I want us to build an unmanned vertical take-off camera aircraft for land surveyors and search teams. They work from farm tracks and forest clearings with no runway, and the small drones they have now come home after half an hour. They need two hours in the air, including a vertical take-off and landing, and at least 70 km/h on the way. Span no more than 4.4 m. Ready to fly it should weigh 28 kg, so that two people can carry it. Taken apart, no piece may be longer than 2.2 m, because it travels in a van, and two people should have it together in half an hour.

It carries our zoom camera (72 × 42 × 44 mm, 210 g) and our thermal core (32 × 28 × 28 mm, 60 g), steadied and looking the same way. They must see from straight down to 15° above the horizon, and all the way round without a stop. The pilot also wants a view ahead for landing. It comes down on stubble at up to 0.5 m/s, and needs 100 mm of clearance under its lowest point when it stands. Plan for 3 g in gusts, showers, and 70 °C in parts left in the sun. The crews' chargers are for 44.4 V lithium packs, so stay with that.

We'd sell about 150 a year. The airframe, meaning everything but motors, packs, cameras and electronics, should cost us no more than €4,000 with labour. We have a general workshop for metal, wood, plastics and composites, with printers and an assembly room. The usual suppliers cast, forge, mould, extrude, form and cut for us, and make circuit boards.

# The design

**Two hours without a runway**

I start with energy. A plain multirotor of 28 kg hangs 69 N on each of four rotors. With 711 mm rotors the ideal power is T^1.5/√(2ρA) = 577 W each. At 69% rotor and 85% drive efficiency that makes 3.9 kW, or 7.9 kWh in two hours. At 254 Wh/kg this is 31 kg of cells, more than the whole aircraft. So a wing has to carry the cruise.

The next question is whether the lift rotors can tilt and pull in cruise. Their pitch is 234 mm, so at their top speed of 4,600 rpm they advance only 17.9 m/s, below the 19.4 m/s the brief asks for. A coarser pitch would hover worse. I fix four lift rotors and add a pusher with a 508 mm propeller of 305 mm pitch. Motor, propeller and controller cost 0.74 kg, and no pivot carries rotor thrust.

Two booms, 600 mm either side of the middle, carry the rotors. Seen from above, the discs clear the pod by about 129 mm and the trailing edge by 64 mm. The pusher turns between the booms. An inverted V tail joins the boom ends and needs only two moving surfaces.

**Cheap skins, and what they weigh**

The aircraft has 17 large skins. Laminated in carbon or glass, at perhaps three hours each and €50 an hour, they would take €2,550 of the €4,000. I form them from polycarbonate sheet instead: 1.2 mm on the pod, 0.6 on wing and booms, 0.8 on the tail. Polycarbonate is too soft to carry the bending, so aluminium spars do that, and plywood ribs and rigid foam hold the skins in shape. The price is mass. My estimate is 32 kg, and I size everything for that.

The wing has 1.21 m² and a chord of 380 mm, tapering to 210. At 22 m/s and 32 kg it needs a lift coefficient of 0.88. If lift is 12 times drag, drag is 26 N. With 70% propeller and 90% drive efficiency the pusher draws about 20 A, and its 820 W at 6,000 rpm is 1.3 N m against 1.5 rated. Four minutes of hover at 108 A take 7 Ah, the cruise 39 and the electronics 2: about 48 Ah. Two 12-cell packs of 30 Ah in parallel give 60 Ah at 44.4 V.

**Thrust into the wing**

In the hover a rotor lifts 78 N on average and takes 2.75 N m, against 2.9 rated. The front pair, nearer the balance point, takes about 2.8. That is close for an estimated mass, so the motors' heat in the hover must be measured. I design the structure for 132 N a rotor. The motor's 4.5 N m peak gives about 128 N, or 1.6 times the weight in all. Each motor has its own pair of ball bearings for thrust.

Each boom hides an extruded box 22 mm wide and 60 deep. The front rotor bends it with 132 N × 0.625 m = 83 N m, only some 33 MPa. At 430 m a year a die of our own is worth having. Two aluminium formers round each box take a bolt each from the wing.

A wing in one piece wouldn't go in the van, so it parts into three. The centre, 1,280 mm long, carries pod and booms, and the outer panels carry only air load and their own weight. At 3 g the moment in the centre spar at the pod is 353 N m, with no relief counted for the booms' weight. The 33.4 mm square tube then sees 190 MPa, against about 240 for 6061-T6. A 30 mm square tube joins each panel. Outboard of it a folded, tapered channel of 7075-T6 takes over at about 107 MPa.

All four control surfaces are sawn from one extruded ASA profile, with printed plugs. Full dynamic pressure on an aileron at 22 m/s gives 296 Pa × 0.035 m² × 0.025 m = 0.26 N m, and the servo is rated at 0.8. At 70 °C a 700 mm aileron grows about 2.5 mm more than its aluminium spar, and the gaps at its ends add up to 3 mm.

I print noses, winglets and tail fittings in ASA, since 150 sets a year don't repay a mould for each. The foam cores of the panels are moulded, because they taper and carry webs and rib slots. Frames and most ribs are laser-cut birch plywood. Only the four ribs that take the wing bolts are 18 mm thick, and those are routed.

**A camera that looks all round**

Both cameras sit in one ball under the nose, on two direct-drive gimbal motors. A slip ring lets the pan turn without end. Tilt runs from 90° down to 20° up, and a niche in the yoke frees the upward view. A brass weight trims the ball: even if the whole 1.5 kg turret sat 5 mm off its axis, that would be 0.07 N m against 0.12 rated. Four silicone mounts of 8 N/mm put the turret's bounce at √(32,000/1.5)/2π = 23 Hz, well under the rotors' 59 Hz in the hover. A small fixed camera in the chin looks 20° down for the landing. It sits far up the nose, out of the turret's way. The lower edge of its housing is 315 mm ahead of the ball's centre and 106 mm above it, which is 18.6°. The zoom camera sits 14 mm above the tilt axis, and that takes off 2.4°, so the line of sight ahead is free to about 16°. With the camera 56 mm farther back and 28 mm lower, a deeper housing would cover it above about 12°.

**Standing on stubble**

Wheels or struts would add joints. I bend two arches from 50 × 5 mm bar in 7075-T6, each foot a spring of about 10 N/mm. The balance point, which I estimate at 103 mm behind the leading edge, puts 64% of the weight on the rear arch. At 0.5 m/s a rear foot then sees about 290 N, and the bar at most 390 MPa at its bolt holes. 6061-T6 would stay bent.

**Joints that part in a field**

Twelve bolts hold the large pieces: four from wing to pod, four from wing to booms, one for each panel and one for each tail root. Plugs in the same joints close as the pieces meet, and the four power sockets float 1 mm each way to find their plugs. Each lift motor has its own fuse and its own pair of 12-gauge wires. All cables run inside. The two air hoses go straight from the probe in the nose to the airspeed sensor.

Plugged straight onto empty capacitors, the first pack would make a small spark. A 47 Ω resistor on the power board therefore fills them slowly, with at most 50.4 V / 47 Ω = 1.1 A. A transistor bridges it once they are full, and only then do the converters start. The motor controllers need about a second after arming before they may be given throttle. The flight board holds the throttle at zero for three seconds, and the crew's checklist, not yet written, must name the wait. A test must still show that three seconds are enough.

The pod is built up in its lower shell: frames, floor and flight board first, then the deck with the power board, then the upper shell. The turret goes in from above, through the hatch opening. Wing, booms, panels and tail follow, then the packs, which slide in over a plywood guard above the turret. The propellers come last. Motors, controllers, servos and boards unplug, apart from the pack leads, which are bolted to the power board. The four lift controllers sit in windows in the booms, with their heat sinks in the open air. The pusher unscrews from behind on its cross, and each control surface comes off once its pushrod is unhooked and its keeper screws are out.

**Against the brief**

- Two hours, 70 km/h: to be tested. The charge works out with 12 Ah left, but rests on my drag figure.
- Span: met, 3.93 m against 4.4.
- 28 kg: missed, at about 32 kg by estimate. This is what the formed skins and metal spars cost. To lose those 4 kg I must work out laminated skins, carbon spars and smaller packs, at a cost in money and reserve.
- Longest piece: met. A boom with its tail tube is 1.95 m against 2.2, with the propellers turned across.
- Half an hour to assemble: to be tested.
- Camera movement: met, 90° down to 20° up and endless pan.
- Steady picture: to be tested. Both cameras share one mount and look the same way, but it has no roll axis, so the horizon leans when the aircraft banks. To cure that I must add a third motor or level the picture in software; neither is in the model yet.
- Clear view to 15° above the horizon all round: missed. Straight ahead the line of sight is free to about 16°, but straight aft the rear arch covers it above about 4°. The legs and the pusher's disc also stand in the picture when it looks aft near the horizon, and on either side a whip antenna hangs into it above about 9°. Aft and to the sides I see no cheap cure: would it do if the aircraft turns to look there?
- View for landing: met, by the chin camera, which looks ahead and 20° down.
- 100 mm of clearance: met, more than 115 mm with the legs settled.
- 0.5 m/s touchdown: to be tested. In a level landing the bar's 390 MPa stands against about 470 for 7075-T6. A landing on one foot first has still to be worked out.
- 3 g: to be tested. The spars pass on paper, but the glued joints need a load test.
- Showers and 70 °C: to be tested. Hatch and wing saddle are sealed, but the lift motors are open, and their maker must confirm that they bear rain. The glued joints must pass their load test at 70 °C too, and I have to ask the packs' maker what heat they stand.
- 44.4 V: met.
- €4,000: not costed. Formed skins, sawn profiles and flat-cut plywood serve it, but laminating the skins to save weight would take about €2,550 of it. The other €1,450 would have to pay for carbon spars, all other parts and assembly, and I doubt that it can. If only one can be held, is it the weight or the price?

The aircraft in the model below doesn't have the laminated skins, carbon spars and smaller packs. I won't release it without them unless you put the price first, nor before you have answered both questions above.

design.py (build123d, millimetres) builds the pieces and their assembly, and ends with product, the parts list, where each made piece names the folder of its shop programs. Its other words: bodies: what moves as one, the first standing still; joins: how the copies of a body hold; joints: a tree, each at 0 in the pose drawn; loops: pins that close a linkage; order: each copy with the way it comes from, and how far; show: about six seconds of the product at work; yearly: how many are made in a year; spec: the ratings, loads, sizes and flows of such a product; drives: what moves each axis; tools: tool points with their payload; balances: it walks, flies, swims or balances; harnesses: wires and cables with their ends, holds and runs, cut to length. Part 1 of 5:

FILE: design.py
"""Lift-plus-cruise camera aircraft: pod, high wing, two booms with four lift rotors, pusher, inverted V tail, chin turret."""
import math
from bisect import bisect
from collections import namedtuple
from functools import cache

from build123d import *


# x runs forward from the wing's leading edge, y toward the left wing.
BOND = 0.15  # glue line under a skin
SEAM = 0.08  # half the glue line between two skins
SLIP = 0.1  # play a side in a bonded or sliding seat
CLEAR = {2: 2.2, 3: 3.4, 4: 4.5, 5: 5.5, 6: 6.6, 10: 10.5}  # clearance holes
PILOT = 2.3  # for 2.9 thread-forming screws
ACCESS_D = 8  # an M4 cap screw and its key pass through a far wall
FIT = 0.05  # off the diameter of a pilot
INSERT_HOLE = 4  # for M3 heat-set inserts

# Hull rows: x, half width, bottom, top, fullness below and above the widest line
# Lean and ridge are the draft beside a level and an upright seam
Hull = namedtuple("Hull", "mid lean ridge rows stretches")

# Pod
POD_Z, POD_WALL, POD_FRONT, POD_REAR, NOSE_X = 404, 1.2, 715, -690, 747
POD = Hull(POD_Z, 0.02, 0, (
    (-705, 49, 355, 453, 2, 2),
    (-680, 50, 354, 454, 2, 2),
    (-600, 79, 329, 497, 2.2, 2.2),
    (-510, 106, 302, 545, 2.4, 2.6),
    (-385, 128, 282, 591, 2.6, 3.6),
    (-290, 137, 277, 605, 2.6, 4.6),
    (-200, 140, 277, 605, 2.6, 4.6),
    (-70, 140, 277, 602, 2.6, 4.4),
    (0, 140, 277, 588, 2.6, 3.3),
    (80, 140, 277, 584, 2.6, 2.7),
    (240, 140, 277, 591, 2.6, 2.4),
    (340, 136, 277, 591, 2.6, 2.3),
    (430, 129, 279, 585, 2.5, 2.2),
    (500, 119, 285, 569, 2.4, 2.15),
    (550, 108, 294, 548, 2.3, 2.1),
    (600, 92, 308, 519, 2.2, 2.05),
    (660, 67, 333, 481, 2.1, 2),
    (700, 47, 356, 454, 2, 2),
    (725, 30, 374, 434, 2, 2),
), ((-705, -690, -675, -650, *range(-620, 661, 40), 685, 705, 725),))
HATCH_Z, HATCH_REAR, HATCH_GAP, LATCH_X = 484, 66, 1.5, 88
HATCH_SWEEP = ((69, 580), (79, 565), (96, 545), (122, 525), (160, 508), (215, 495), (275, 487))  # the seam's x and z behind its level part
SEAL_D, SEAM_STRIP = 3, (20, 0.4)  # the strip laps both shells from inside
PLY, THIN_PLY, ROOT_PLY, HARD_PLY = 6, 4, 9, 18
FLOOR_Z, DECK_Z, GASKET = 315, 477, 10  # top faces
FRONT_FRAME_X, REAR_FRAME_X, NOSE_FRAME_X, DECK_FRONT = -81, -277, 480, 598
FLOOR_REAR, FLOOR_FRONT, BAY_HALF = -420, 250, 80
RAIL, RAIL_Y, RAIL_REAR, RAIL_FRONT = 15, 62, -300, 282
FLOOR_SCREWS = [(x, y) for x in (-250, -20, 215) for y in (-RAIL_Y, RAIL_Y)]
LOOM_Y, LOOM_Z, LOOM_HOLE = 120, 400, 16  # cable holes in the frames
WINDOW_TOP, TIE_PITCH, TIE_BAR = 548, 22, 6  # cable ladders under the frames' top bars
BRACKET, BRACKET_SCREWS = (20, 12, 50), (28, 42)  # screws below its top
PUCK_X, PUCK_Z, PUCK_D, PUCK_H = 41, 618, 76, 14
PUCK_SCREWS, PUCK_HOLE, PEDESTAL_TOP = 19, 25, 3
CHIN_X, CHIN_Z, CHIN_DIP, CHIN_BORE, CHIN_CAMERA_L = 680, 320, 20, 14, 24  # so far up the nose, it leaves the turret's view ahead free to 16 degrees
PITOT_D, PITOT_OUT, PITOT_SEAT = 6, 50, 20
PACK, PACK_X, PACK_Y, PACK_Z, PACK_SOCKET_Z = (220, 90, 125), 72, 47.5, 344, 88  # the packs set the balance point
STRAP_W, STRAP_T, STRAP_Y, STRAP_Z, GATE_HALF = 25, 1.5, 102, (362, 398), 96
RUNNER_Y, RUNNER_TABS, TAB_L, CLEAT, PAD, PAD_Y = (30, 72), (5, 140), 20, (46, 10, 10), (170, 14, 4), 53
DECK_REAR_SILL, BEAM, BEAM_X, DIVIDER, FLOOR_PITCH = 150, (10, 240, 10), (-52, 140), (110, 45), 80
GUARD_X, GUARD, GUARD_POSTS = 320, (140, 204), (104, 194)
MOUNT_D, MOUNT_H, MOUNT_TAP, STANDOFF, WASHER, ANCHOR_D, ANCHOR_H = 15, 15, 5.6, 10, (4.3, 12, 1), 12, 5
TRAY_X, TRAY_T, TRAY_MOUNTS, DAMPER_D = -178, 2, (80, 100), 9  # the tray swings at 24 Hz, under the rotors' 59
BOARD_T, BOARD_INSET, FLIGHT_BOARD, POWER_BOARD, POWER_X = 1.6, 5, (120, 90), (170, 150), 45
CROSS_T, CROSS_W, CROSS_PCD, FIREWALL_BORE = 2.5, 16, 82, 56  # the cruise motor's mounting cross
RADIO, RADIO_AT, RADIO_SCREWS = (80, 56, 20), (-360, 32), 60
CRUISE_ESC_AT, SWITCH_X, SWITCH_DIP = (-365, -35), 640, 20  # the arming switch is on the left of the nose, reached from ahead of the rotors
SENSOR, SENSOR_SCREWS, RECEIVER_AT, AIRSPEED_Z, COMPASS_Z = (30, 20, 10), 20, (222, 0), 345, 462

# Landing arches
LEG_X, ARCH_TOP, ARCH_W, ARCH_T, ARCH_FLAT, ARCH_R, ARCH_TURN = (176, -257), 269, 50, 5, 65, 200, 82
ARCH_SHIN, ARCH_BOLTS = 84, (28, 76)
BACKING_L, BACKING_Y, BACKING_TOP, NUT_PLATE = 80, (26, 50), 292, (44, 12, 8)
LEG_WINDOW = (44, 52, 6)  # lightens the pad between the bolts
SOLE, SOLE_T, SOLE_AHEAD, SHOE_H = (110, 26), 3, 6, 68

# Wing
WING_Z, ROOT_CHORD, TIP_CHORD, CENTRE_HALF, PANEL_SPAN = 596, 380, 210, 640, 1220
CAMBER, THICKNESS, SKIN, TAIL_SKIN = 0.04, 0.12, 0.6, 0.8  # NACA 4412
SPAR_X, SPAR_Z, SPAR, SPAR_WALL, SPAR_R = -115, 14, 33.4, 1.5, 3.2
JOINER, JOINER_WALL, JOINER_IN, JOINER_LOCK, WEB_BOLTS = 30, 1.5, 250, 230, (45, 205)
WEB_T, WEB_R, WEB_DEPTH, WEB_Z, WEB_FLANGE = 1.2, 5, (38.6, 20), (10.4, 6.9), (22, 13)  # the panel's channel spar, at root and tip
LINING, CORE_WEB, CORE_DRAFT, CORE_NOSE, CORE_SHARE, CORE_GAP = 3.1, 3.2, 1, 10, 0.92, 0.5  # the foam cores under the wing's skins
CENTRE_SHARE, CENTRE_WEBS, CORE_L, SADDLE_CORE_L, STRINGER, STRINGER_X = 0.86, (-52, -94, -136, -231, -265, -296), 234, 164, (10, 6), -180
PANEL_WEBS = ((-46, 0, PANEL_SPAN), (-136, 0, PANEL_SPAN), (-174, 0, 320), (-174, 515, 980), (-212, 0, 710), (-250, 0, 425), (-294, 0, 230))  # x, from, to
REAR_SPAR_X, REAR_SPAR_Z, REAR_SPAR_D, DOWEL_D, DOWEL_OUT = -250, 11, 10, 8, 30
BOLT_X, SADDLE_Y, SEAT_Z, HEAD_HOLE = (-68, -290), 92, 584, {6: 12, 5: 10}
SLEEVE_D, SLEEVE_FOOT, SLEEVE_STEPS = {6: 8.5, 5: 8}, {6: 13, 5: 15}, ((4, 36), (12, 26))  # each rib is clamped between these heights over the seat
WING_WASHER = {6: (6.4, 18, 1.6), 5: (5.3, 15, 1)}  # ISO 7093
MID_RIB_Y, JOINER_RIB_Y = 338, 240
PLUG_X, PLUG, PLUG_SCREWS, SOCKET_BODY, PLUG_EARS, PLUG_POST = -190, (78, 14), 68, 56, (3, 6), (10, 16)
FLOAT, SOCKET_BOSS, SOCKET_WASHER = 1, (5, 4.2), (3.7, 11, 0.8)  # the sockets shift this far each way to meet their plugs
LINK_PLUG_D, LINK_PLUG_L, LINK_PLUG_AT = 12, 10, (-146, 14)
TONGUE, TONGUE_X, TONGUE_Z, TONGUE_SCREW_Y = (16, 44, 5), (-55, -160), 5, 15
TONGUE_RIB_Y = PANEL_SPAN - TONGUE[1] / 2 + PLY / 2 + 2
# Winglet rows: y, z, leading edge, chord, cant, share of the wing's thickness
WINGLET = ((0, 0, 0, 210, 0, 1), (24, 0.5, -4, 212, 4, 0.97), (50, 8, -26, 208, 28, 0.8), (72, 27, -66, 198, 50, 0.7),
           (87, 54, -114, 170, 64, 0.7), (97, 82, -162, 136, 71, 0.7), (102, 100, -202, 102, 74, 0.7), (105, 112, -252, 50, 74, 0.8))

# Booms
BOOM_Y, BOOM_Z, BOOM_WALL, BOOM_FRONT, BOOM_REAR, BOOM_NOSE = 600, 524, 0.6, 605, -975, 74
BOOM_BAR, PYLON_BOX = (29, 493, 555, 2.6, 2.6), (31, 486, 626, 5, 5)
BOOM = Hull(BOOM_Z, 0, 0.05, (
    (-990, 21, 503, 545, 2, 2),
    (-960, 21, 503, 545, 2, 2),
    (-855, *BOOM_BAR),
    (-480, *BOOM_BAR),
    (-440, 29, 492, 563, 2.8, 2.6),
    (-380, 30, 489, 596, 3.8, 3.4),
    (-300, *PYLON_BOX),
    (-110, *PYLON_BOX),
    (-50, 31, 488, 622, 4.2, 4.2),
    (4, 30, 491, 595, 3.2, 2.6),
    (58, 29, 493, 561, 2.6, 2.4),
    (85, *BOOM_BAR),
    (620, *BOOM_BAR),
), ((-990, -960), tuple(range(-960, -854, 21)), (-855, -480), (-480, -475, -470, *range(-460, -299, 20)), (-300, -110), tuple(range(-110, 86, 13)), (85, 620)))
ROTOR_X, MOTOR_Z, SEAT_L, SEAT_W, SEAT_NOTCH_Z = (562, -800), 557, 54, 48, 545
BOOM_SPAR_W, BOOM_SPAR_WALL, BOOM_SPAR_FRONT, KEEL, KEEL_X = 22, 1.2, 590, (160, 12, 6.5), -195  # the spar bears the loads, and the halves fair it
SEAT_WALL, SEAT_TOP, SEAT_BOLTS, BULLET_HOLE, BULLET_PITCH = 1.2, 4, 44, 6, 7
FORMER_T, FORMER_W, PYLON_GAP = 10, 30, 0.6
ESC, ESC_X, ESC_Z = (96, 36, 20), -223, 513
ESC_BODY, ESC_SCREWS, RIVET_NUT = 56, 32, (5, 8)
WHIP_X, WHIP_D, WHIP_L, WHIP_BOSS, SMA_D = 220, 13, 178, (6.4, 16, 3), 6.35
TUBE_D, TUBE_WALL, TUBE_FRONT, TUBE_L = 30, 1, -842, 428
SPIGOT_IN, SPIGOT_OUT, SPIGOT_BORE, SPIGOT_CUP, TUBE_FORMER_X = 70, 40, 16, (24, 30), -970
SPIGOT_BOLT, ROOT_BOLT = 24, 351  # cross bolts from the tube's front end
JACK_HOLE, TAIL_LEAD_X, TAIL_LEAD_HOLE = 25, -735, 12  # in the spar's sides
LIGHTENING, LIGHTENING_X = 38, [x for x in range(-10, 471, 60) if abs(x - WHIP_X) > JACK_HOLE]  # ahead of the wing, where no tail load passes

# Motors and propellers
LIFT_MOTOR, CRUISE_MOTOR = (92, 38), (70, 54)  # bell diameter, height to the propeller's seat
MOTOR_PCD, MOTOR_BASE, MOTOR_SHAFT, MOTOR_BEARING, MOTOR_TUBE, LEAD_OFF = 45, 6, 12, (24, 6), 30, 17
HUB_D, HUB_H, HUB_PCD, HUB_PILOT, HUB_PLATE = 34, 10, 23, 10, 2
ROTOR_D, ROTOR_PITCH, PUSHER_D, PUSHER_PITCH = 711, 234, 508, 305
# Blade rows: radius and chord in tip radii, share of the wing's thickness
BLADE = ((0.03, 0.06, 1.9), (0.12, 0.09, 1.3), (0.22, 0.15, 0.8), (0.34, 0.175, 0.65), (0.5, 0.16, 0.6), (0.7, 0.12, 0.55), (0.88, 0.08, 0.5), (0.96, 0.055, 0.5), (1, 0.025, 0.5))

# Tail
TAIL_X, TAIL_CHORD, TAIL_SLOPE, TAIL_ROOT, TAIL_TIP = -1200, 230, 40, 28, 750
TAIL_SPAN = BOOM_Y / math.cos(math.radians(TAIL_SLOPE))
TAIL_SPAR_X, TAIL_SPAR_D, TAIL_SPAR_ENDS, SPIGOT = -40, 14, (18, 768), 10
ROOT_POD_D, APEX_BAR, APEX_ARM, APEX_SCREW_Y, APEX_SEAT = 36, (6, 10), 80, 759, 10

# Control surfaces and their servos
FLAP_CHORD, FLAP_R, FLAP_WALL, COVE, TRAILING_EDGE = 50, 7, 1, 5, 1.9
FLAP_GAP, FORK_GAP = 1.5, 0.7  # the middle fork locates a surface, and its ends have room to grow in the sun
AILERON_Y, AILERON_Z, AILERON_L, AILERON_DROOP, RUDDER_Y, RUDDER_L = 440, 5.6, 700, 6, 110, 590
END_PLUG, MIDDLE_PLUG, HINGE_PIN, PIN_GRIP, FORK_H, FORK_REACH = 22, 16, (3, 14), 6, 9, 2.5
HINGE_BUSH, HORN_BUSH, KEEPER = (5, 7), 3, (2.2, 4.5, 4.2, 1.8)
ARM, ARM_T, ARM_Y, LINK, CLEVIS_L = 28, 2.5, 12, 105, 24
SERVO, SERVO_UP, SERVO_AXIS, SERVO_EARS, SERVO_HOLES, SERVO_EAR_T = (36, 15, 32), 8, 9, 51, 44, 2
BAY, BAY_X, BAY_COVER, BAY_SCREWS, TAIL_COVER_R, COVER_CHAMFER = (58, 100), 97, (70, 128, 0.5), 114, 640, 0.25

# Turret
TURRET_X, TILT_Z, BALL_R, BALL_HALF, DRUM_R, DRUM_TOP, TURRET_HOLE = 362, 205, 82, 48, 77, 103, 168
CHEEK_IN, CHEEK_OUT, CEILING, BROW, TURRET_WALL, LID_T, FACET = 50, 55, 6, 38, 2, 4, 70
TILT_RANGE, STOP_R, STOP_W, STOP_OVER = (-90, 20), 48, 4.4, 2  # the stop lies a little past the range
NICHE, TILT_PILOT, PILOT_FLANGE = (30, 72), 9, (16, 1.5)  # the niche in the brow frees the zoom's view upward
BALANCE, BALANCE_AT, BALANCE_TAP = (25, 26), (-55, -17), 6  # trims the ball about its tilt axis
LAND = 1.2  # in place of a feather edge on a printed rim
CHEEK_TIE_Z, BALL_TIE_X, BALL_TIE_H = 62, -23, 9
GIMBAL_D, GIMBAL_H, GIMBAL_PCD, GIMBAL_BORE = 47, 22, 34, 13
TURRET_MOUNTS, TURRET_PLATE_T, DRIVER, DRIVER_X, DRIVER_SCREWS = (144, 124), 3, (60, 30, 12), 58, 48
IDLER, AXLE_FLANGE, AXLE_SCREWS, AXLE_BORE, AXLE_SEAT = (15, 24, 5), (36, 2.5), 27, 10, 17  # 6802
ZOOM, ZOOM_Z, ZOOM_WINDOW, THERMAL, THERMAL_Z, THERMAL_WINDOW, CAMERA_FRONT = (72, 42, 44), 14, 40, (32, 28, 28), -24, 24, 54
CAMERA_SCREWS, COVER_SCREWS, LID_SCREW_R, COVER_SEAT, WIRE_Z = (28, 44), ((-34, 0), (34, 0)), 58, 5, 91

LOW = (Align.CENTER, Align.CENTER, Align.MIN)
HIGH = (Align.CENTER, Align.CENTER, Align.MAX)


# ---------------------------------------------------------------- Lofted forms

def blend(rows, x):
    """The row at x, on curves that pass through the given rows and never overshoot them."""
    def slope(i, column):
        before, after = ((rows[j + 1][column] - rows[j][column]) / (rows[j + 1][0] - rows[j][0]) for j in (max(i - 1, 0), min(i, len(rows) - 2)))
        return 2 * before * after / (before + after) if before * after > 0 else 0
    k = min(max(bisect([row[0] for row in rows], x) - 1, 0), len(rows) - 2)
    step = rows[k + 1][0] - rows[k][0]
    t = (x - rows[k][0]) / step
    return [(1 + 2 * t) * (1 - t) ** 2 * rows[k][c] + t * t * (3 - 2 * t) * rows[k + 1][c] + step * t * (1 - t) * ((1 - t) * slope(k, c) - t * slope(k + 1, c))
            for c in range(1, len(rows[0]))]


def hull_point(hull, x, turn, up):
    half, bottom, top, full_below, full_above = blend(hull.rows, x)
    high, full = (top - hull.mid, full_above) if up > 0 else (hull.mid - bottom, full_below)
    reach = (abs(math.cos(turn)) ** full + abs(math.sin(turn)) ** full) ** (-1 / full)
    rise = (high - hull.ridge * half * reach * math.cos(turn)) * reach * math.sin(turn)
    return Vector(x, (half - hull.lean * rise) * reach * math.cos(turn), rise)


def hull_normal(hull, x, turn, up, tiny=1e-3):
    around = hull_point(hull, x, turn + tiny, up) - hull_point(hull, x, turn - tiny, up)
    along = hull_point(hull, x + tiny, turn, up) - hull_point(hull, x - tiny, turn, up)
    return around.cross(along).normalized()


def quarter(hull, x, depth, side, up, seam_y=0, seam_z=0):
    """A quarter of a hull's section, depth under its surface, from the widest line to the crown or keel."""
    steps, points = 10, []
    for k in range(steps + 1):
        turn = k * math.pi / 2 / steps
        normal = hull_normal(hull, x, turn, up)
        point = hull_point(hull, x, turn, up) - Vector(0, normal.Y, normal.Z) * depth / (1 - normal.X ** 2)
        points.append(Vector(x, side * (point.Y if k < steps else seam_y), up * (point.Z if k else seam_z)))
    ways = [Vector(0, -side * hull.lean, up) * (points[1] - points[0]).length, Vector(0, -side, up * hull.ridge) * (points[-1] - points[-2]).length]
    return Edge.make_spline(points, ways, parameters=list(range(steps + 1)), scale=False)


def hull_ring(hull, x, depth):
    return Wire([quarter(hull, x, depth, side, up) for side, up in ((1, 1), (-1, 1), (-1, -1), (1, -1))])


def hull_loft(hull, outline):
    """One solid through outline(x) at all of a hull's stations."""
    first, *others = [Solid.make_loft([outline(x) for x in stretch]) for stretch in hull.stretches]
    return first.fuse(*others, glue=True).solid() if others else first


def slab(x0=-3000, x1=3000, y0=-3000, y1=3000, z0=-3000, z1=3000):
    return Solid.make_box(x1 - x0, y1 - y0, z1 - z0, Plane((x0, y0, z0)))


def window(x0, x1, y0, y1, radius=0):
    """A rectangle between its sides, for a sketch."""
    face = Pos((x0 + x1) / 2, (y0 + y1) / 2) * Face.make_rect(x1 - x0, y1 - y0)
    return face.fillet_2d(radius, face.vertices()) if radius else face


def upward(face):
    return face if face.normal_at().Z > 0 else -face


@cache
def pod_body(depth):
    return hull_loft(POD, lambda x: hull_ring(POD, x, depth))


@cache
def pod_skin(up):
    def outline(x):
        curves = [quarter(POD, x, depth, side, up, seam_z=SEAM) for depth in (0, POD_WALL) for side in (1, -1)]
        return Wire([curves[0], curves[1], Edge.make_line(curves[1] @ 0, curves[3] @ 0), curves[3], curves[2], Edge.make_line(curves[2] @ 0, curves[0] @ 0)])
    return (hull_loft(POD, outline) & slab(POD_REAR, POD_FRONT)).solid()


def pod_cut(plane, depth=POD_WALL + BOND):
    """The room inside the pod on a plane, as a sketch."""
    return upward(plane.to_local_coords((pod_body(depth) & Face.make_rect(4000, 4000, plane)).face()))


def pod_station(x, glue=BOND):
    """The room inside the pod and its seam strips at x, with heights from the ground."""
    room = pod_cut(Plane.YZ.offset(x), POD_WALL + glue)
    half = room.bounding_box().max.X - SEAM_STRIP[1] - 3 * BOND
    return Pos(0, POD_Z) * upward((room & window(-half, half, -300, 300)).face())


def pod_level(z):
    return pod_cut(Plane.XY.offset(z - POD_Z))


def pod_half_width(x, z):
    half, _, top, _, full = blend(POD.rows, x)
    return (half - POD.lean * (z - POD_Z)) * (1 - ((z - POD_Z) / (top - POD_Z)) ** full) ** (1 / full)


def pod_top(x, y):
    low, high = POD_Z, blend(POD.rows, x)[2]
    while high - low > 1e-6:
        middle = (low + high) / 2
        low, high = (middle, high) if pod_half_width(x, middle) > abs(y) else (low, middle)
    return low


def nose_at(z):
    """Where the top of the nose comes down to z."""
    return next(x / 10 for x in range(10 * NOSE_FRAME_X, 10 * POD_FRONT) if blend(POD.rows, x / 10)[2] <= z)


def oval(rear, side, front):
    """A smooth symmetric outline through the points of one side."""
    points = [(rear, 0), *[(x, -y) for x, y in side], (front, 0), *side[::-1]]
    return Face(Wire([Edge.make_spline([Vector(p) for p in points], periodic=True)]))


def hatch_opening():
    level = HATCH_Z - HATCH_GAP
    tip = nose_at(level)
    seam = [(x - 0.5, z - HATCH_GAP) for x, z in HATCH_SWEEP] + [(tip - back, level) for back in (320, 270, 220, 170, 125, 85, 55, 30, 13, 3)]
    return oval(HATCH_REAR - 1, [(x, pod_half_width(x, z)) for x, z in seam], tip)


def hatch_outline():
    """The hatch from above; ahead of the swept seam it runs clear of the level rim."""
    side = [(x, pod_half_width(x, z)) for x, z in (*HATCH_SWEEP, (340, HATCH_Z - 12))]
    curve = Edge.make_spline([Vector(p) for p in (*side[::-1], (HATCH_REAR, 0), *[(x, -y) for x, y in side])])
    half = side[-1][1]
    return Face(Wire([curve, *Wire.make_polygon([curve @ 1, (NOSE_X, -half), (NOSE_X, half), curve @ 0], close=False).edges()]))


def saddle_opening():
    """Where the wing's underside meets the pod."""
    side = [(x, pod_half_width(x, WING_Z + foil_height(-x, ROOT_CHORD, CAMBER, -1) - 1.2)) for x in (-362, -340, -305, -260, -200, -140, -90, -55, -30, -15)]
    return oval(-376, side, -5)


def deck_opening(rear, rim):
    side = [(x, pod_half_width(x, DECK_Z) - rim) for x in (rear, 400, 470, 530, 580)]
    with BuildSketch() as opening:
        with BuildLine():
            edge = Spline(side)
            other = Spline([(x, -y) for x, y in side])
            Line(edge @ 0, other @ 0)
            Line(edge @ 1, other @ 1)
        make_face()
        fillet(opening.vertices(), 10)
    return upward(opening.face())


def boom_station(x, depth=BOOM_WALL + BOND):
    """The room inside a boom at x, about the boom's axis."""
    return upward(Plane.YZ.offset(x).to_local_coords(Face(hull_ring(BOOM, x, depth))))


def foil_height(back, chord, camber, up):
    """NACA four-digit section, with a trailing edge of two skins and their glue: its height at a distance behind the leading edge."""
    u = back / chord
    half = 5 * THICKNESS * (0.2969 * math.sqrt(u) - 0.126 * u - 0.3516 * u ** 2 + 0.2843 * u ** 3 - 0.1036 * u ** 4)
    mean = camber * (1 - ((u - 0.4) / (0.4 if u < 0.4 else 0.6)) ** 2)
    return chord * (mean + up * half) + up * u * ((SKIN if camber else TAIL_SKIN) + BOND)


def foil_curve(chord, camber, up, depth=0, y=0, seam=0, share=1, thin=1):
    """One side of a section, depth under its surface, from the leading edge back over a share of the chord."""
    steps, points = 20, [Vector(-depth, y, up * seam)]
    for k in range(1, steps + 1):
        back = share * chord * (k / steps) ** 2
        height = foil_height(back, chord, camber, up)
        normal = Vector((foil_height(back + 1e-4, chord, camber, up) - height) / 1e-4, 0, 1).normalized() * up
        inward = normal if k < steps else Vector(0, 0, 1 / normal.Z)
        points.append(Vector(-back, y, height * thin) - inward * depth)
    ways = [Vector(0, 0, points[1].Z - points[0].Z), (points[-1] * 3 - points[-2] * 4 + points[-3]) / 2]
    return Edge.make_spline(points, ways, parameters=list(range(steps + 1)), scale=False)


def foil_ring(chord, camber, depth=0, share=1, thin=1):
    top, bottom = (foil_curve(chord, camber, up, depth, share=share, thin=thin) for up in (1, -1))
    return Wire([top, Edge.make_line(top @ 1, bottom @ 1), bottom])


def foil_face(chord, camber, depth=SKIN + BOND, share=0.94):
    """A section as a sketch; as it comes, the room inside the skins."""
    return upward(Plane.XZ.to_local_coords(Face(foil_ring(chord, camber, depth, share))))


Surface = namedtuple("Surface", "chord taper camber start end skin")
CENTRE = Surface(ROOT_CHORD, 0, CAMBER, -CENTRE_HALF, CENTRE_HALF, SKIN)
PANEL = Surface(ROOT_CHORD, (ROOT_CHORD - TIP_CHORD) / PANEL_SPAN, CAMBER, 0, PANEL_SPAN, SKIN)
FIN = Surface(TAIL_CHORD, 0, 0, TAIL_ROOT, TAIL_TIP, TAIL_SKIN)


def chord_at(surface, y):
    return surface.chord - surface.taper * y


def foil_loft(surface, outline, beyond):
    """One solid through outline(y), from end to end of a surface and so far beyond."""
    start, span = surface.start - beyond, surface.end - surface.start + 2 * beyond
    if surface.taper:
        return Solid.make_loft([outline(start + k * span / 3) for k in range(4)])
    return Solid.extrude(Face(outline(start)), (0, span, 0))


def foil_skin(surface, up):
    def outline(y):
        outer, inner = (foil_curve(chord_at(surface, y), surface.camber, up, depth, y, SEAM) for depth in (0, surface.skin))
        return Wire([outer, Edge.make_line(outer @ 1, inner @ 1), inner, Edge.make_line(inner @ 0, outer @ 0)])
    return foil_loft(surface, outline, -BOND)


def between_skins(surface, place, x0, x1, thick):
    """The outline of an upright plate that stands between the skins along the x of its place."""
    def inside(point, up):
        here, behind = (foil_height(-point.X + step, chord_at(surface, point.Y), surface.camber, up) for step in (0, 1))
        return up * here - (surface.skin + BOND) * math.hypot(1, behind - here)
    stations = [x0 + (x1 - x0) * k / 12 for k in range(13)]
    top, bottom = (Edge.make_spline([Vector(x, up * min(inside((place * Pos(x, y)).position, up) for y in (-thick / 2, thick / 2)) - place.position.Z) for x in stations])
                   for up in (1, -1))
    return upward(Face(Wire([top, Edge.make_line(top @ 1, bottom @ 1), bottom, Edge.make_line(bottom @ 0, top @ 0)])))


def opposite(part):
    with BuildPart() as other:
        add(part)
        mirror(about=Plane.XZ, mode=Mode.REPLACE)
    return other.part


def seen_from(place, part):
    """The part with that place as its origin, so that a slanted face lies on the printer's bed."""
    with BuildPart() as turned:
        with Locations(place.inverse()):
            add(part)
    return turned.part


# Hinge frames: origin on the hinge line at the servo rib's outer face, y along the hinge
AILERON_HINGE = Pos(FLAP_CHORD * math.hypot(1, PANEL.taper) - chord_at(PANEL, AILERON_Y), AILERON_Y, AILERON_Z) * Rot(0, 0, -math.degrees(math.atan(PANEL.taper)))
RUDDER_HINGE = Pos(FLAP_CHORD - TAIL_CHORD, RUDDER_Y)
Control = namedtuple("Control", "surface hinge length droop cover_gap")  # a servo's cover lies on the paint and on the formed skin's high spots
AILERON = Control(PANEL, AILERON_HINGE, AILERON_L, AILERON_DROOP, 0.04)
RUDDER = Control(FIN, RUDDER_HINGE, RUDDER_L, 0, 0.2)
COVE_SPAR_X = FLAP_R + 2 + THIN_PLY / 2
COVE_FRONT = COVE_SPAR_X + THIN_PLY / 2 + SLIP
WEB_X, WEB_Y = SPAR_X + JOINER / 2, (ROOT_PLY + 0.5, TONGUE_RIB_Y - PLY / 2 - 2 * SLIP)  # the back of the channel, and its ends
WEB_L = WEB_Y[1] - WEB_Y[0]
WEB = Location(Plane((WEB_X, WEB_Y[0], WEB_Z[0]), (0, WEB_L, WEB_Z[1] - WEB_Z[0]), (1, 0, 0)))  # x runs along its middle, and z forward
WEB_HOLES = [Pos(y - WEB_Y[0], 0) for y in WEB_BOLTS]
JOINER_HOLES = [(side * y, (WEB * hole).position.Z - SPAR_Z) for y, hole in zip(WEB_BOLTS, WEB_HOLES) for side in (1, -1)]
PLUG_Y = [rib - (HARD_PLY + PLUG[1]) / 2 for rib in (SADDLE_Y, BOOM_Y)]
SHELF_Z = SEAT_Z - 5  # top of the plates that carry the wing's sockets


# ---------------------------------------------------------------- Pod

CHIN_CAMERA = Pos(CHIN_X, 0, CHIN_Z - POD_Z) * Rot(0, 90 + CHIN_DIP, 0)
CHIN_HOLE = (645, 44, 24)  # x, length and width of the slot behind the landing camera


def switch_seat():
    """On the lower shell, with z out of it."""
    spot, normal = (Vector(v.X, v.Y, -v.Z) for v in (find(POD, SWITCH_X, math.radians(SWITCH_DIP), -1) for find in (hull_point, hull_normal)))
    return Location(Plane(spot, normal.cross(Vector(0, 0, 1)), normal))


def make_lower_shell():
    with BuildPart() as shell:
        add(pod_skin(-1))
        with BuildSketch():
            add(belly_openings())
            with Locations([(x, 0) for x in LEG_X]), GridLocations(*ARCH_BOLTS, 2, 2):
                Circle(CLEAR[5] / 2)
        extrude(amount=-POD_Z, mode=Mode.SUBTRACT)
        with Locations(switch_seat()):
            Hole(CLEAR[6] / 2, 5)
    return shell.part


def belly_openings():
    with BuildSketch() as openings:
        with Locations((TURRET_X, 0)):
            Circle(TURRET_HOLE / 2)
        with Locations((CHIN_HOLE[0], 0)):
            SlotOverall(*CHIN_HOLE[1:])
    return openings.sketch


def make_upper_shell():
    with BuildPart() as shell:
        add(pod_skin(1))
        for opening in (hatch_opening(), saddle_opening()):
            extrude(opening, POD_Z, dir=(0, 0, 1), mode=Mode.SUBTRACT)
        with Locations((PUCK_X, 0)):
            Cylinder(PUCK_HOLE / 2, POD_Z, align=LOW, mode=Mode.SUBTRACT)
    return shell.part


def make_hatch():
    with BuildPart() as hatch:
        add(pod_skin(1))
        split(bisect_by=Plane.XY.offset(HATCH_Z - POD_Z))
        extrude(hatch_outline(), POD_Z, dir=(0, 0, 1), mode=Mode.INTERSECT)
        with Locations((LATCH_X, 0)):
            Cylinder(CLEAR[4] / 2, POD_Z, align=LOW, mode=Mode.SUBTRACT)
    return hatch.part


def hatch_ring():
    with BuildSketch() as ring:
        add(pod_level(HATCH_Z + THIN_PLY))
        add(window(300, 615, -200, 200), mode=Mode.INTERSECT)
        add(deck_opening(318, 20), mode=Mode.SUBTRACT)
    return ring.sketch


def make_hatch_frame():
    with BuildPart() as frame:
        extrude(hatch_ring(), THIN_PLY)
    return frame.part


def make_hatch_gasket():  # a cushion on each sill; drawn free, and squeezed 30% by the hatch
    with BuildPart() as gasket:
        with BuildSketch(Plane.XZ):
            add(hatch_ring())
            add(window(330, 565, 0, 200), mode=Mode.INTERSECT)
        extrude(amount=GASKET / 2, both=True)
    return gasket.part


def make_hatch_tongue():  # slides aft under the deck; its ramp draws the hatch down on the gasket
    top, under = HATCH_Z - DECK_Z, -THIN_PLY - SLIP
    with BuildPart() as tongue:
        with BuildSketch(Plane.XZ):
            Polygon((1, top), (1, under), (-5, under), (-12, under - 3), (-12, under - 6), (16, under - 6), (16, top), align=None)
        extrude(amount=12, both=True)
    return tongue.part


LATCH_TOP = blend(POD.rows, LATCH_X + 4)[2] + SLIP  # the hatch under the thumb screw's collar
LATCH_NUT_Z, LATCH_FRONT = 580, LATCH_X + 12


def make_latch_seat():  # its wings lie under the hatch's seam, and lead rain past the power board
    rear, front, half = PUCK_X + PUCK_HOLE / 2 + 1, LATCH_FRONT, POWER_BOARD[1] / 2 + 6
    with BuildPart() as seat:
        with BuildSketch(Plane.YZ.offset(rear)):
            Polygon((0, 40), (2 * half, 280), (-2 * half, 280), align=None)
        extrude(amount=front - rear)
        add(pod_body(POD_WALL + BOND + 2.6), mode=Mode.SUBTRACT)
        add(slab(rear, front, -12, 12, LATCH_NUT_Z - 11 - POD_Z))
        add(pod_body(POD_WALL + BOND), mode=Mode.INTERSECT)
        with Locations((LATCH_X, 0, LATCH_NUT_Z - POD_Z)):
            Cylinder(2.5, 30, mode=Mode.SUBTRACT)
    return seat.part


def loom_holes():
    with BuildSketch() as holes:
        with Locations((0, LOOM_Z)), GridLocations(2 * LOOM_Y, 0, 2, 1):
            Circle(LOOM_HOLE / 2)
        with Locations((0, FLOOR_Z - THIN_PLY)), GridLocations(2 * RAIL_Y, 0, 2, 1):
            Rectangle(RAIL + 2 * SLIP, 2 * (RAIL + SLIP))
    return holes.sketch


def backing_notch():
    return window(-BACKING_Y[1] - SLIP, BACKING_Y[1] + SLIP, 0, BACKING_TOP + SLIP)


def main_frame(x, over_leg):
    with BuildPart() as frame:
        with BuildSketch(Plane.YZ):
            add(pod_station(x))
            add(window(-200, 200, SHELF_Z - THIN_PLY, 700), mode=Mode.SUBTRACT)
            add(window(-BAY_HALF - 4, BAY_HALF + 4, FLOOR_Z - THIN_PLY - SLIP, 460, 3), mode=Mode.SUBTRACT)
            add(window(-102, 102, 350, 522, 20), mode=Mode.SUBTRACT)
            add(window(-68, 68, 480, WINDOW_TOP, 16), mode=Mode.SUBTRACT)
            with Locations((0, 460)), GridLocations(2 * LOOM_Y - 2, 0, 2, 1):
                SlotOverall(72, LOOM_HOLE, rotation=90, mode=Mode.SUBTRACT)
            add(loom_holes(), mode=Mode.SUBTRACT)
            with Locations([(y, SEAT_Z - drop) for y in (-SADDLE_Y, SADDLE_Y) for drop in BRACKET_SCREWS]):
                Circle(CLEAR[4] / 2, mode=Mode.SUBTRACT)
            if over_leg:
                add(backing_notch(), mode=Mode.SUBTRACT)
        extrude(amount=PLY / 2, both=True)
    return frame.part


def make_front_frame():
    return main_frame(FRONT_FRAME_X + PLY / 2, False)


def make_rear_frame():
    return main_frame(REAR_FRAME_X - PLY / 2, True)


def make_cable_ladder():  # the looms are tied to its five bars
    with BuildPart() as ladder:
        with BuildSketch():
            RectangleRounded(56, 4 * TIE_PITCH + TIE_BAR, 4)
            with GridLocations(0, TIE_PITCH, 1, 4):
                RectangleRounded(44, TIE_PITCH - TIE_BAR, 2, mode=Mode.SUBTRACT)
        extrude(amount=-THIN_PLY)
    return ladder.part


def make_leg_frame():  # open at the top for the packs, and slotted for their straps
    with BuildPart() as frame:
        with BuildSketch(Plane.YZ):
            add(pod_station(LEG_X[0] + PLY / 2))
            add(window(-200, 200, DECK_Z - THIN_PLY, 700), mode=Mode.SUBTRACT)
            add(window(-GATE_HALF, GATE_HALF, FLOOR_Z - THIN_PLY - SLIP, 700, 3), mode=Mode.SUBTRACT)
            with Locations([(side * (STRAP_Y + 2.2), z) for side in (1, -1) for z in STRAP_Z]):
                RectangleRounded(4.4, STRAP_W + 3, 1, mode=Mode.SUBTRACT)
            add(loom_holes(), mode=Mode.SUBTRACT)
            add(backing_notch(), mode=Mode.SUBTRACT)
        extrude(amount=PLY / 2, both=True)
    return frame.part


def make_nose_frame():
    with BuildPart() as frame:
        with BuildSketch(Plane.YZ):
            add(pod_station(NOSE_FRAME_X + THIN_PLY / 2))
            add(window(-200, 200, DECK_Z - THIN_PLY, 700), mode=Mode.SUBTRACT)
            add(window(-90, 90, AIRSPEED_Z + 18, 452, 24), mode=Mode.SUBTRACT)
            with Locations((0, AIRSPEED_Z), (0, COMPASS_Z)), GridLocations(SENSOR_SCREWS, 0, 2, 1):
                Circle(CLEAR[3] / 2, mode=Mode.SUBTRACT)
            with Locations((0, AIRSPEED_Z)), GridLocations(120, 0, 2, 1):
                Circle(LOOM_HOLE / 2, mode=Mode.SUBTRACT)
        extrude(amount=THIN_PLY / 2, both=True)
    return frame.part


def make_firewall():
    with BuildPart() as wall:
        with BuildSketch(Plane.YZ):
            add(pod_cut(Plane.YZ.offset(POD_REAR)))
            Circle(FIREWALL_BORE / 2, mode=Mode.SUBTRACT)
            with PolarLocations(CROSS_PCD / 2, 4, 45):
                Circle(CLEAR[3] / 2, mode=Mode.SUBTRACT)
            with PolarLocations(38, 4):  # cooling air leaves here
                SlotOverall(30, 8, rotation=90, mode=Mode.SUBTRACT)
        extrude(amount=PLY)
    return wall.part


def make_motor_cross():  # the cruise motor comes off on it from outside
    with BuildPart() as cross:
        with BuildSketch():
            Circle(FIREWALL_BORE / 2 + 2)
            for turn in (45, -45):
                SlotOverall(CROSS_PCD + 12, CROSS_W, rotation=turn)
            with PolarLocations(MOTOR_PCD / 2, 4, 45):
                Circle(CLEAR[4] / 2, mode=Mode.SUBTRACT)
            with PolarLocations(CROSS_PCD / 2, 4, 45):
                Circle(CLEAR[3] / 2, mode=Mode.SUBTRACT)
            with PolarLocations(LEAD_OFF, 2):
                SlotCenterToCenter(2 * BULLET_PITCH, BULLET_HOLE + 1, rotation=90, mode=Mode.SUBTRACT)
            Circle(MOTOR_BEARING[0] / 2 - 2, mode=Mode.SUBTRACT)
        extrude(amount=-CROSS_T)
    return cross.part


def make_rail():
    with BuildPart() as rail:
        Box(RAIL_FRONT - RAIL_REAR, RAIL, RAIL, align=(Align.MIN, Align.CENTER, Align.CENTER))
        with Locations([(x - RAIL_REAR, 0) for x, y in FLOOR_SCREWS if y > 0]):
            Hole(1)
    return rail.part


def make_cleat():  # a stop for the packs, and a bearer under the power board's terminals
    with BuildPart() as cleat:
        Box(*CLEAT, align=LOW)
    return cleat.part


def make_floor():
    with BuildPart() as floor:
        with BuildSketch():
            add(window(FLOOR_REAR, FLOOR_FRONT, -BAY_HALF, BAY_HALF, 8))
            with Locations((PACK_X, 0)), GridLocations(FLOOR_PITCH, 0, 3, 1):
                RectangleRounded(62, 44, 12, mode=Mode.SUBTRACT)
            with Locations((PACK_X, 0)), GridLocations(FLOOR_PITCH, 0, 2, 1):
                Rectangle(2 * (THIN_PLY + SLIP), THIN_PLY + 2 * SLIP, mode=Mode.SUBTRACT)
            with Locations(RADIO_AT):
                RectangleRounded(RADIO_SCREWS - 16, 60, 12, mode=Mode.SUBTRACT)
            with Locations([(x, side * y) for x in RUNNER_TABS for y in RUNNER_Y for side in (1, -1)]):
                Rectangle(TAB_L + 2 * SLIP, THIN_PLY + 2 * SLIP, mode=Mode.SUBTRACT)
            with Locations((FRONT_FRAME_X + PLY, 0), (REAR_FRAME_X - 2 * PLY, 0)):
                RectangleRounded(34, 90, 12, mode=Mode.SUBTRACT)
            with Locations((TRAY_X, 0)):
                RectangleRounded(140, 76, 12, mode=Mode.SUBTRACT)
                with GridLocations(*TRAY_MOUNTS, 2, 2):
                    Circle(CLEAR[3] / 2, mode=Mode.SUBTRACT)
            for centre, pitch in ((RADIO_AT, RADIO_SCREWS), (CRUISE_ESC_AT, ESC_SCREWS), (RECEIVER_AT, SENSOR_SCREWS)):
                with Locations(centre), GridLocations(pitch, 0, 2, 1):
                    Circle(CLEAR[3] / 2, mode=Mode.SUBTRACT)
            with Locations(FLOOR_SCREWS):
                Circle(CLEAR[3] / 2, mode=Mode.SUBTRACT)
        extrude(amount=-THIN_PLY)
    return floor.part


def make_pack_runner():  # a pack slides in on two of these, up to their posts
    stop = PACK_X - PACK[0] / 2
    with BuildPart() as runner:
        with BuildSketch(Plane.XZ):
            Polygon((stop - 14, FLOOR_Z), (FLOOR_FRONT - 1, FLOOR_Z), (FLOOR_FRONT - 1, PACK_Z - 2), (FLOOR_FRONT - 9, PACK_Z), (stop, PACK_Z),
                    (stop, DECK_Z - THIN_PLY), (stop - 10, DECK_Z - THIN_PLY), align=None)
            with Locations([(x, FLOOR_Z) for x in RUNNER_TABS]):
                Rectangle(TAB_L, 2 * THIN_PLY)
            with Locations([(RECEIVER_AT[0] - 48 * k, (FLOOR_Z + PACK_Z) / 2) for k in range(6)]):
                SlotOverall(41, 18, mode=Mode.SUBTRACT)
        extrude(amount=THIN_PLY / 2, both=True)
    return runner.part


def make_pack_divider():  # stands between the packs on two tabs
    with BuildPart() as divider:
        with BuildSketch(Plane.XZ) as outline:
            add(window(-DIVIDER[0] / 2, DIVIDER[0] / 2, 0, DIVIDER[1]))
            fillet(outline.vertices().group_by(Axis.Y)[-1], 12)
            with GridLocations(FLOOR_PITCH, 0, 2, 1):
                Rectangle(2 * THIN_PLY, 2 * THIN_PLY)
            RectangleRounded(56, 60, 12, mode=Mode.SUBTRACT)
        extrude(amount=THIN_PLY / 2, both=True)
    return divider.part


def make_turret_guard():  # level with the runners, it carries a pack over the turret to the hatch
    with BuildPart() as guard:
        with BuildSketch():
            RectangleRounded(*GUARD, 8)
            with GridLocations(66, 0, 2, 1), Locations([(0, side * y) for y in (34, 72) for side in (1, -1)]):
                SlotOverall(44, 28, mode=Mode.SUBTRACT)
            with GridLocations(*GUARD_POSTS, 2, 2):
                Circle(CLEAR[3] / 2, mode=Mode.SUBTRACT)
        extrude(amount=-THIN_PLY)
    return guard.part


def make_pack_pad():  # holds a pack down
    with BuildPart() as pad:
        with BuildSketch():
            SlotOverall(*PAD[:2])
        extrude(amount=PAD[2])
    return pad.part


def make_deck_beam():  # takes the packs' push in a down gust
    with BuildPart() as beam:
        Box(*BEAM, align=LOW)
    return beam.part


def board_holes(size):
    return GridLocations(size[0] - 2 * BOARD_INSET, size[1] - 2 * BOARD_INSET, 2, 2)


def make_deck():  # the hatch's sill, and the power board's shelf
    with BuildPart() as deck:
        with BuildSketch():
            add(pod_level(DECK_Z))
            add(window(FRONT_FRAME_X + PLY / 2, DECK_FRONT, -200, 200), mode=Mode.INTERSECT)
            add(deck_opening(DECK_REAR_SILL, 20), mode=Mode.SUBTRACT)
            with Locations((POWER_X, 0)):
                RectangleRounded(130, 84, 14, mode=Mode.SUBTRACT)
                with board_holes(POWER_BOARD):
                    Circle(CLEAR[3] / 2, mode=Mode.SUBTRACT)
                with GridLocations(0, 192, 1, 2):
                    RectangleRounded(84, 48, 14, mode=Mode.SUBTRACT)
        extrude(amount=-THIN_PLY)
    return deck.part


def socket_cutout():
    with BuildSketch() as cutout:
        Rectangle(SOCKET_BODY + 2 * FLOAT, PLUG[1] - 2 + 2 * FLOAT)
        SlotCenterToCenter(PLUG_SCREWS, SOCKET_BOSS[0] + 2 * FLOAT)
    return cutout.sketch


def make_saddle_plate():
    with BuildPart() as plate:
        with BuildSketch():
            add(window(REAR_FRAME_X - PLY / 2, FRONT_FRAME_X + PLY / 2, -96, 96, 3))
            add(window(REAR_FRAME_X + 14, FRONT_FRAME_X - 14, -56, 56, 14), mode=Mode.SUBTRACT)
            with Locations((PLUG_X, PLUG_Y[0]), (PLUG_X, -PLUG_Y[0])):
                add(socket_cutout(), mode=Mode.SUBTRACT)
        extrude(amount=-THIN_PLY)
    return plate.part


def make_turret_shelf():
    with BuildPart() as shelf:
        with BuildSketch():
            add(pod_level(FLOOR_Z - THIN_PLY))
            add(window(FLOOR_FRONT + SLIP, NOSE_FRAME_X - THIN_PLY / 2, -200, 200), mode=Mode.INTERSECT)
            with Locations((TURRET_X, 0)):
                Circle(TURRET_HOLE / 2, mode=Mode.SUBTRACT)
                with GridLocations(*TURRET_MOUNTS, 2, 2):
                    Circle(CLEAR[4] / 2, mode=Mode.SUBTRACT)
            with Locations((GUARD_X, 0)), GridLocations(*GUARD_POSTS, 2, 2):
                Circle(CLEAR[3] / 2, mode=Mode.SUBTRACT)
        extrude(amount=-THIN_PLY)
    return shelf.part


BRACKET_TAP = 16


def make_wing_bracket():
    with BuildPart() as bracket:
        Box(*BRACKET, align=HIGH)
        Hole(3, BRACKET_TAP)
        Hole(2.5, BRACKET_TAP + 3)
        with Locations([Pos(0, 0, -drop) * Rot(0, 90, 0) for drop in BRACKET_SCREWS]):
            Hole(2)
    return bracket.part


def make_nose_cap():
    ring, bore = Face(hull_ring(POD, POD_FRONT + BOND, 0)), PITOT_D / 2 + SLIP
    with BuildPart() as cap:
        loft([ring, *[Plane.YZ.offset(x) * Face(hull_round(radius)) for x, radius in ((728, 27.5), (739, 17), (NOSE_X, 6))]])
        loft([Face(hull_ring(POD, POD_FRONT + BOND, POD_WALL + BOND)).moved(Pos(-back, 0, 0)) for back in (0, 6)])
        with BuildSketch():
            Polygon((POD_FRONT - 6, 0), (NOSE_X, 0), (NOSE_X, bore), (NOSE_X - PITOT_SEAT, bore), (NOSE_X - PITOT_SEAT, 4.5), (731, 6), (741, 6), (741, 8), (736, 17), (726, 26.5), (POD_FRONT, 33),
                    (POD_FRONT - 6, 33), align=None)
        revolve(axis=Axis.X, mode=Mode.SUBTRACT)
    return cap.part


def hull_round(radius):
    """A circle in four quarters, to loft with a hull's section."""
    return Wire([Edge.make_circle(radius, start_angle=start, end_angle=start + 90) for start in range(0, 360, 90)])


def chin_form(depth):
    with BuildPart() as form:
        for x, half, bottom, radius in ((590, 14, 302, 2), (615, 21, 304.5, 11), (645, 24, 307.5, 17), (700, 18, 313, 14)):
            with BuildSketch(Plane.YZ.offset(x)):
                add(window(depth - half, half - depth, bottom + depth - POD_Z, 385 - POD_Z, radius * (half - depth) / half))
        loft()
    return form.part


def make_chin_blister():
    behind = Plane(CHIN_CAMERA).offset(-18)
    with BuildPart() as hollow:
        add(chin_form(2.5) & slab(x0=615))
        split(bisect_by=behind, keep=Keep.BOTTOM)
    with BuildPart() as blister:
        add(chin_form(0))
        split(bisect_by=Plane(CHIN_CAMERA), keep=Keep.BOTTOM)
        add(pod_body(-BOND), mode=Mode.SUBTRACT)
        add(hollow.part, mode=Mode.SUBTRACT)
        with Locations(CHIN_CAMERA):
            Hole(CHIN_BORE / 2 + SLIP, CHIN_CAMERA_L)
    return seen_from(CHIN_CAMERA, blister.part)


def make_pedestal():
    with BuildPart() as pedestal:
        with BuildSketch(Plane.XZ):
            Polygon((6, 0), (6, -PEDESTAL_TOP), (28, -PEDESTAL_TOP), (28, -6), (15.5, -25.5), (15.5, -45), (19, -45), (19, -24), (33, -2), (33, 0), align=None)
        revolve(axis=Axis.Z)
        add(pod_body(-BOND).moved(Pos(-PUCK_X, 0, POD_Z - PUCK_Z)), mode=Mode.SUBTRACT)
        with GridLocations(0, PUCK_SCREWS, 1, 2):  # these screws set the compass's heading
            Hole(CLEAR[3] / 2, PEDESTAL_TOP)
    return pedestal.part


def make_avionics_tray():
    with BuildPart() as tray:
        with BuildSketch():
            RectangleRounded(FLIGHT_BOARD[0], TRAY_MOUNTS[1] + 10, 8)
            RectangleRounded(FLIGHT_BOARD[0] - 24, FLIGHT_BOARD[1] - 24, 10, mode=Mode.SUBTRACT)
            with GridLocations(*TRAY_MOUNTS, 2, 2):
                Circle(CLEAR[3] / 2, mode=Mode.SUBTRACT)
            with board_holes(FLIGHT_BOARD):
                Circle(CLEAR[3] / 2, mode=Mode.SUBTRACT)
        extrude(amount=TRAY_T)
    return tray.part


def bare_board(size):
    with BuildPart() as board:
        with BuildSketch():
            Rectangle(*size)
            with board_holes(size):
                Circle(1.6, mode=Mode.SUBTRACT)
        extrude(amount=BOARD_T)
    return board.part


def make_flight_board():
    return bare_board(FLIGHT_BOARD)


def make_power_board():
    return bare_board(POWER_BOARD)

# ---------------------------------------------------------------- Landing gear

ARCH_KNEE = Pos(0, ARCH_FLAT, -ARCH_T / 2 - ARCH_R) * Rot(-ARCH_TURN, 0, 0) * Pos(0, 0, ARCH_R)  # y runs on down the leg
ARCH_END = ARCH_KNEE * Pos(0, ARCH_SHIN, 0)
FOOT_Y = round(ARCH_END.position.Y)


def make_landing_arch():
    knee, end = ((place.position.Y, place.position.Z) for place in (ARCH_KNEE, ARCH_END))
    with BuildPart() as arch:
        with BuildLine(Plane.YZ) as middle:
            Line((0, -ARCH_T / 2), (ARCH_FLAT, -ARCH_T / 2))
            TangentArc((ARCH_FLAT, -ARCH_T / 2), knee, tangent=(1, 0))
            Line(knee, end)
        with BuildSketch(Plane.XZ):
            Rectangle(ARCH_W, ARCH_T, align=(Align.CENTER, Align.MAX))
        sweep(path=middle.wire())
        mirror(about=Plane.XZ)
        with GridLocations(*ARCH_BOLTS, 2, 2):
            Hole(CLEAR[5] / 2)
    return arch.part


def make_leg_pad():
    with BuildPart() as pad:
        with BuildSketch():
            RectangleRounded(ARCH_W + 10, 112, 6)
            RectangleRounded(*LEG_WINDOW, mode=Mode.SUBTRACT)
            with GridLocations(*ARCH_BOLTS, 2, 2):
                Circle(CLEAR[5] / 2, mode=Mode.SUBTRACT)
        extrude(amount=20)
        add(pod_body(-BOND).moved(Pos(-LEG_X[0], 0, POD_Z - ARCH_TOP)), mode=Mode.SUBTRACT)
    return pad.part


def make_leg_backing():  # its waist bears on a frame and both ends on a rail, so that the arch cannot rock on the belly
    waist = NUT_PLATE[0] / 2 + 1.5
    with BuildPart() as backing:
        with BuildSketch(Plane.YZ):
            add(pod_station(LEG_X[1] - BACKING_L / 2, SEAM))
            add(window(BACKING_Y[0], RAIL_Y + RAIL / 2, 0, FLOOR_Z - THIN_PLY - RAIL - BOND), mode=Mode.INTERSECT)
        extrude(amount=BACKING_L / 2, both=True)
        add(slab(-waist, waist, y0=BACKING_Y[1]), mode=Mode.SUBTRACT)
        add(slab(-waist, waist, z0=BACKING_TOP), mode=Mode.SUBTRACT)
        with Locations((0, ARCH_BOLTS[1] / 2, BACKING_TOP)):
            Box(2 * waist, NUT_PLATE[1] + 2 * BOND, NUT_PLATE[2], align=HIGH, mode=Mode.SUBTRACT)
            with GridLocations(ARCH_BOLTS[0], 0, 2, 1):
                Hole(CLEAR[5] / 2)
    return backing.part


def make_nut_plate():
    with BuildPart() as plate:
        with BuildSketch():
            RectangleRounded(*NUT_PLATE[:2], 2)
        extrude(amount=-NUT_PLATE[2])
        with GridLocations(ARCH_BOLTS[0], 0, 2, 1):
            Hole(2.5)
    return plate.part


def make_left_shoe():
    lean = 1 / math.tan(math.radians(ARCH_TURN))
    with BuildPart() as shoe:
        for z, length, width, ahead in ((0, *SOLE, SOLE_AHEAD), (5, *SOLE, SOLE_AHEAD), (13, 80, 19, 4), (24, 61, 14, 1), (SHOE_H, ARCH_W + 5, ARCH_T + 5, 0)):
            with BuildSketch(Plane.XY.offset(z)), Locations((ahead, -lean * max(z - 8, 0))):
                RectangleRounded(length, width, width / 3)
        loft(ruled=True)
        with Locations(Pos(0, -FOOT_Y, ARCH_TOP - SOLE_T) * ARCH_END * Pos(0, BOND)):
            Box(ARCH_W + 2 * BOND, ARCH_SHIN, ARCH_T + 2 * BOND, align=(Align.CENTER, Align.MAX, Align.CENTER), mode=Mode.SUBTRACT)
    return shoe.part


def make_right_shoe():
    return opposite(make_left_shoe())


def make_sole():
    with BuildPart() as sole:
        with BuildSketch():
            RectangleRounded(*SOLE, SOLE[1] / 3)
        extrude(amount=SOLE_T)
    return sole.part


# ---------------------------------------------------------------- Centre wing

WING_BOLTS = [(x, side * y, size) for y, size in ((SADDLE_Y, 6), (BOOM_Y, 5)) for side in (1, -1) for x in BOLT_X]
LOCK_Y = CENTRE_HALF - JOINER_LOCK


def centre_skin_holes(up):
    """x, y and diameter of the drilled holes."""
    locks = [(SPAR_X, side * LOCK_Y, CLEAR[10]) for side in (1, -1) if up < 0]
    return [(x, y, HEAD_HOLE[size] if up > 0 else SLEEVE_FOOT[size] + 1) for x, y, size in WING_BOLTS] + locks


def plug_windows():
    with BuildSketch() as windows:
        with Locations([(PLUG_X, side * y) for y in PLUG_Y for side in (1, -1)]):
            RectangleRounded(PLUG[0] + 4, PLUG[1] + 2, 3.5)
    return windows.sketch


def centre_skin(up):
    with BuildPart() as skin:
        add(foil_skin(CENTRE, up))
        with BuildSketch():
            for x, y, d in centre_skin_holes(up):
                with Locations((x, y)):
                    Circle(d / 2)
            if up < 0:
                add(plug_windows())
        extrude(amount=60, both=True, mode=Mode.SUBTRACT)
    return skin.part


def make_centre_top_skin():
    return centre_skin(1)


def make_centre_bottom_skin():
    return centre_skin(-1)


def spar_square(size):
    """A square whose corners nest in the main spar's."""
    return window(-size / 2, size / 2, -size / 2, size / 2, SPAR_R - (SPAR - size) / 2)


def spar_section():
    return (spar_square(SPAR) - spar_square(SPAR - 2 * SPAR_WALL)).face()


def root_section(chord, square, pin, slot):
    """A whole rib with its holes for both spars, the aileron's lead and the looms."""
    with BuildSketch() as rib:
        add(foil_face(chord, CAMBER))
        with Locations((SPAR_X, SPAR_Z)):
            add(spar_square(square + 2 * SLIP), mode=Mode.SUBTRACT)
        with Locations((REAR_SPAR_X, REAR_SPAR_Z)):
            Circle(pin / 2 + SLIP / 2, mode=Mode.SUBTRACT)
        with Locations(LINK_PLUG_AT):
            Circle(LINK_PLUG_D / 2 + SLIP, mode=Mode.SUBTRACT)
        with Locations((-36, 7)):
            Circle(10, mode=Mode.SUBTRACT)
        with Locations((PLUG_X, SPAR_Z)):
            RectangleRounded(slot, 20, 6, mode=Mode.SUBTRACT)
    return rib.sketch


def make_centre_rib():
    with BuildPart() as rib:
        with BuildSketch(Plane.XZ):
            add(root_section(ROOT_CHORD, SPAR, REAR_SPAR_D, 60))
        extrude(amount=THIN_PLY / 2, both=True)
    return rib.part


def hard_rib_outline(bolt):
    with BuildSketch() as outline:
        add(root_section(ROOT_CHORD, SPAR, REAR_SPAR_D, 52))
        for x, (foot, top) in zip(BOLT_X, SLEEVE_STEPS):  # flats for the sleeve's foot and for the washer
            with Locations((x, SEAT_Z - WING_Z)):
                add(window(-SLEEVE_FOOT[bolt] / 2 - 4, SLEEVE_FOOT[bolt] / 2 + 4, foot - 20, foot, 4), mode=Mode.SUBTRACT)
                add(window(-WING_WASHER[bolt][1] / 2 - 4, WING_WASHER[bolt][1] / 2 + 4, top, top + 20, 4), mode=Mode.SUBTRACT)
    return outline.sketch


def hard_rib(bolt):
    with BuildPart() as rib:
        with BuildSketch(Plane.XZ):
            add(hard_rib_outline(bolt))
        extrude(amount=HARD_PLY / 2, both=True)
        with Locations([(x, 0) for x in BOLT_X]):
            Hole(SLEEVE_D[bolt] / 2)
    return rib.part


def make_saddle_rib():
    return hard_rib(6)


def make_pylon_rib():
    return hard_rib(5)


def sleeve(bolt, foot, top):  # it ends short of the washer, so that the bolt clamps the rib on its foot
    with BuildPart() as bush:
        Cylinder((SLEEVE_D[bolt] - SLIP) / 2, top - 0.2, align=LOW)
        chamfer(bush.edges().sort_by(Axis.Z)[-1], 0.4)
        Cylinder(SLEEVE_FOOT[bolt] / 2, foot, align=LOW)
        Hole(CLEAR[bolt] / 2)
    return bush.part


def make_saddle_sleeve():
    return sleeve(6, *SLEEVE_STEPS[0])


def make_rear_saddle_sleeve():
    return sleeve(6, *SLEEVE_STEPS[1])


def make_pylon_sleeve():
    return sleeve(5, *SLEEVE_STEPS[0])


def make_rear_pylon_sleeve():
    return sleeve(5, *SLEEVE_STEPS[1])


def make_plug_post():  # a wing plug is screwed to two of these from outside
    with BuildPart() as post:
        Box(PLUG_POST[0], PLUG[1] - 2 * SLIP, PLUG_POST[1], align=LOW)
        Hole(PILOT / 2)
    return post.part


def core_section():
    """A nose behind the seam, a lining under the top skin with a pad on the spar, and webs down to the bottom skin."""
    with BuildSketch() as room:
        with Locations((0, -LINING)):
            add(foil_face(ROOT_CHORD, CAMBER))
        add(window(-CORE_NOSE, 5, -50, 50), mode=Mode.SUBTRACT)
        add(window(SPAR_X - 8, SPAR_X + 8, SPAR_Z + SPAR / 2 + BOND, 50), mode=Mode.SUBTRACT)
        with Locations([(x, 0) for x in CENTRE_WEBS]):
            Rectangle(CORE_WEB, 100, mode=Mode.SUBTRACT)
    with BuildSketch() as section:
        add(foil_face(ROOT_CHORD, CAMBER, share=CENTRE_SHARE))
        add(room.sketch, mode=Mode.SUBTRACT)
    return section.face()


def straight_core(length):
    with BuildPart() as core:
        with BuildSketch(Plane.XZ):
            add(core_section())
        extrude(amount=length / 2, both=True)
    return core.part


def make_centre_core():
    return straight_core(CORE_L)


def make_saddle_core():
    return straight_core(SADDLE_CORE_L)


def make_stringer():  # backs the bottom skin under the looms
    with BuildPart() as stringer:
        Box(STRINGER[0], CORE_L, STRINGER[1], align=LOW)
    return stringer.part


def make_main_spar():
    with BuildPart() as spar:
        with BuildSketch(Plane.XZ):
            add(spar_section())
        extrude(amount=CENTRE_HALF, both=True)
        with GridLocations(0, 2 * LOCK_Y, 1, 2):
            Cylinder(CLEAR[5] / 2, SPAR, align=HIGH, mode=Mode.SUBTRACT)
    return spar.part


def tube(d, wall, length):
    with BuildPart() as pipe:
        with BuildSketch():
            Circle(d / 2)
            Circle(d / 2 - wall, mode=Mode.SUBTRACT)
        extrude(amount=length)
    return pipe.part


def make_rear_spar():
    return tube(REAR_SPAR_D, (REAR_SPAR_D - DOWEL_D) / 2, 2 * CENTRE_HALF)


# ---------------------------------------------------------------- Outer panels (left; the right ones are their mirror images)

CLINCH_HOLE = 6.4  # M5 self-clinching nut
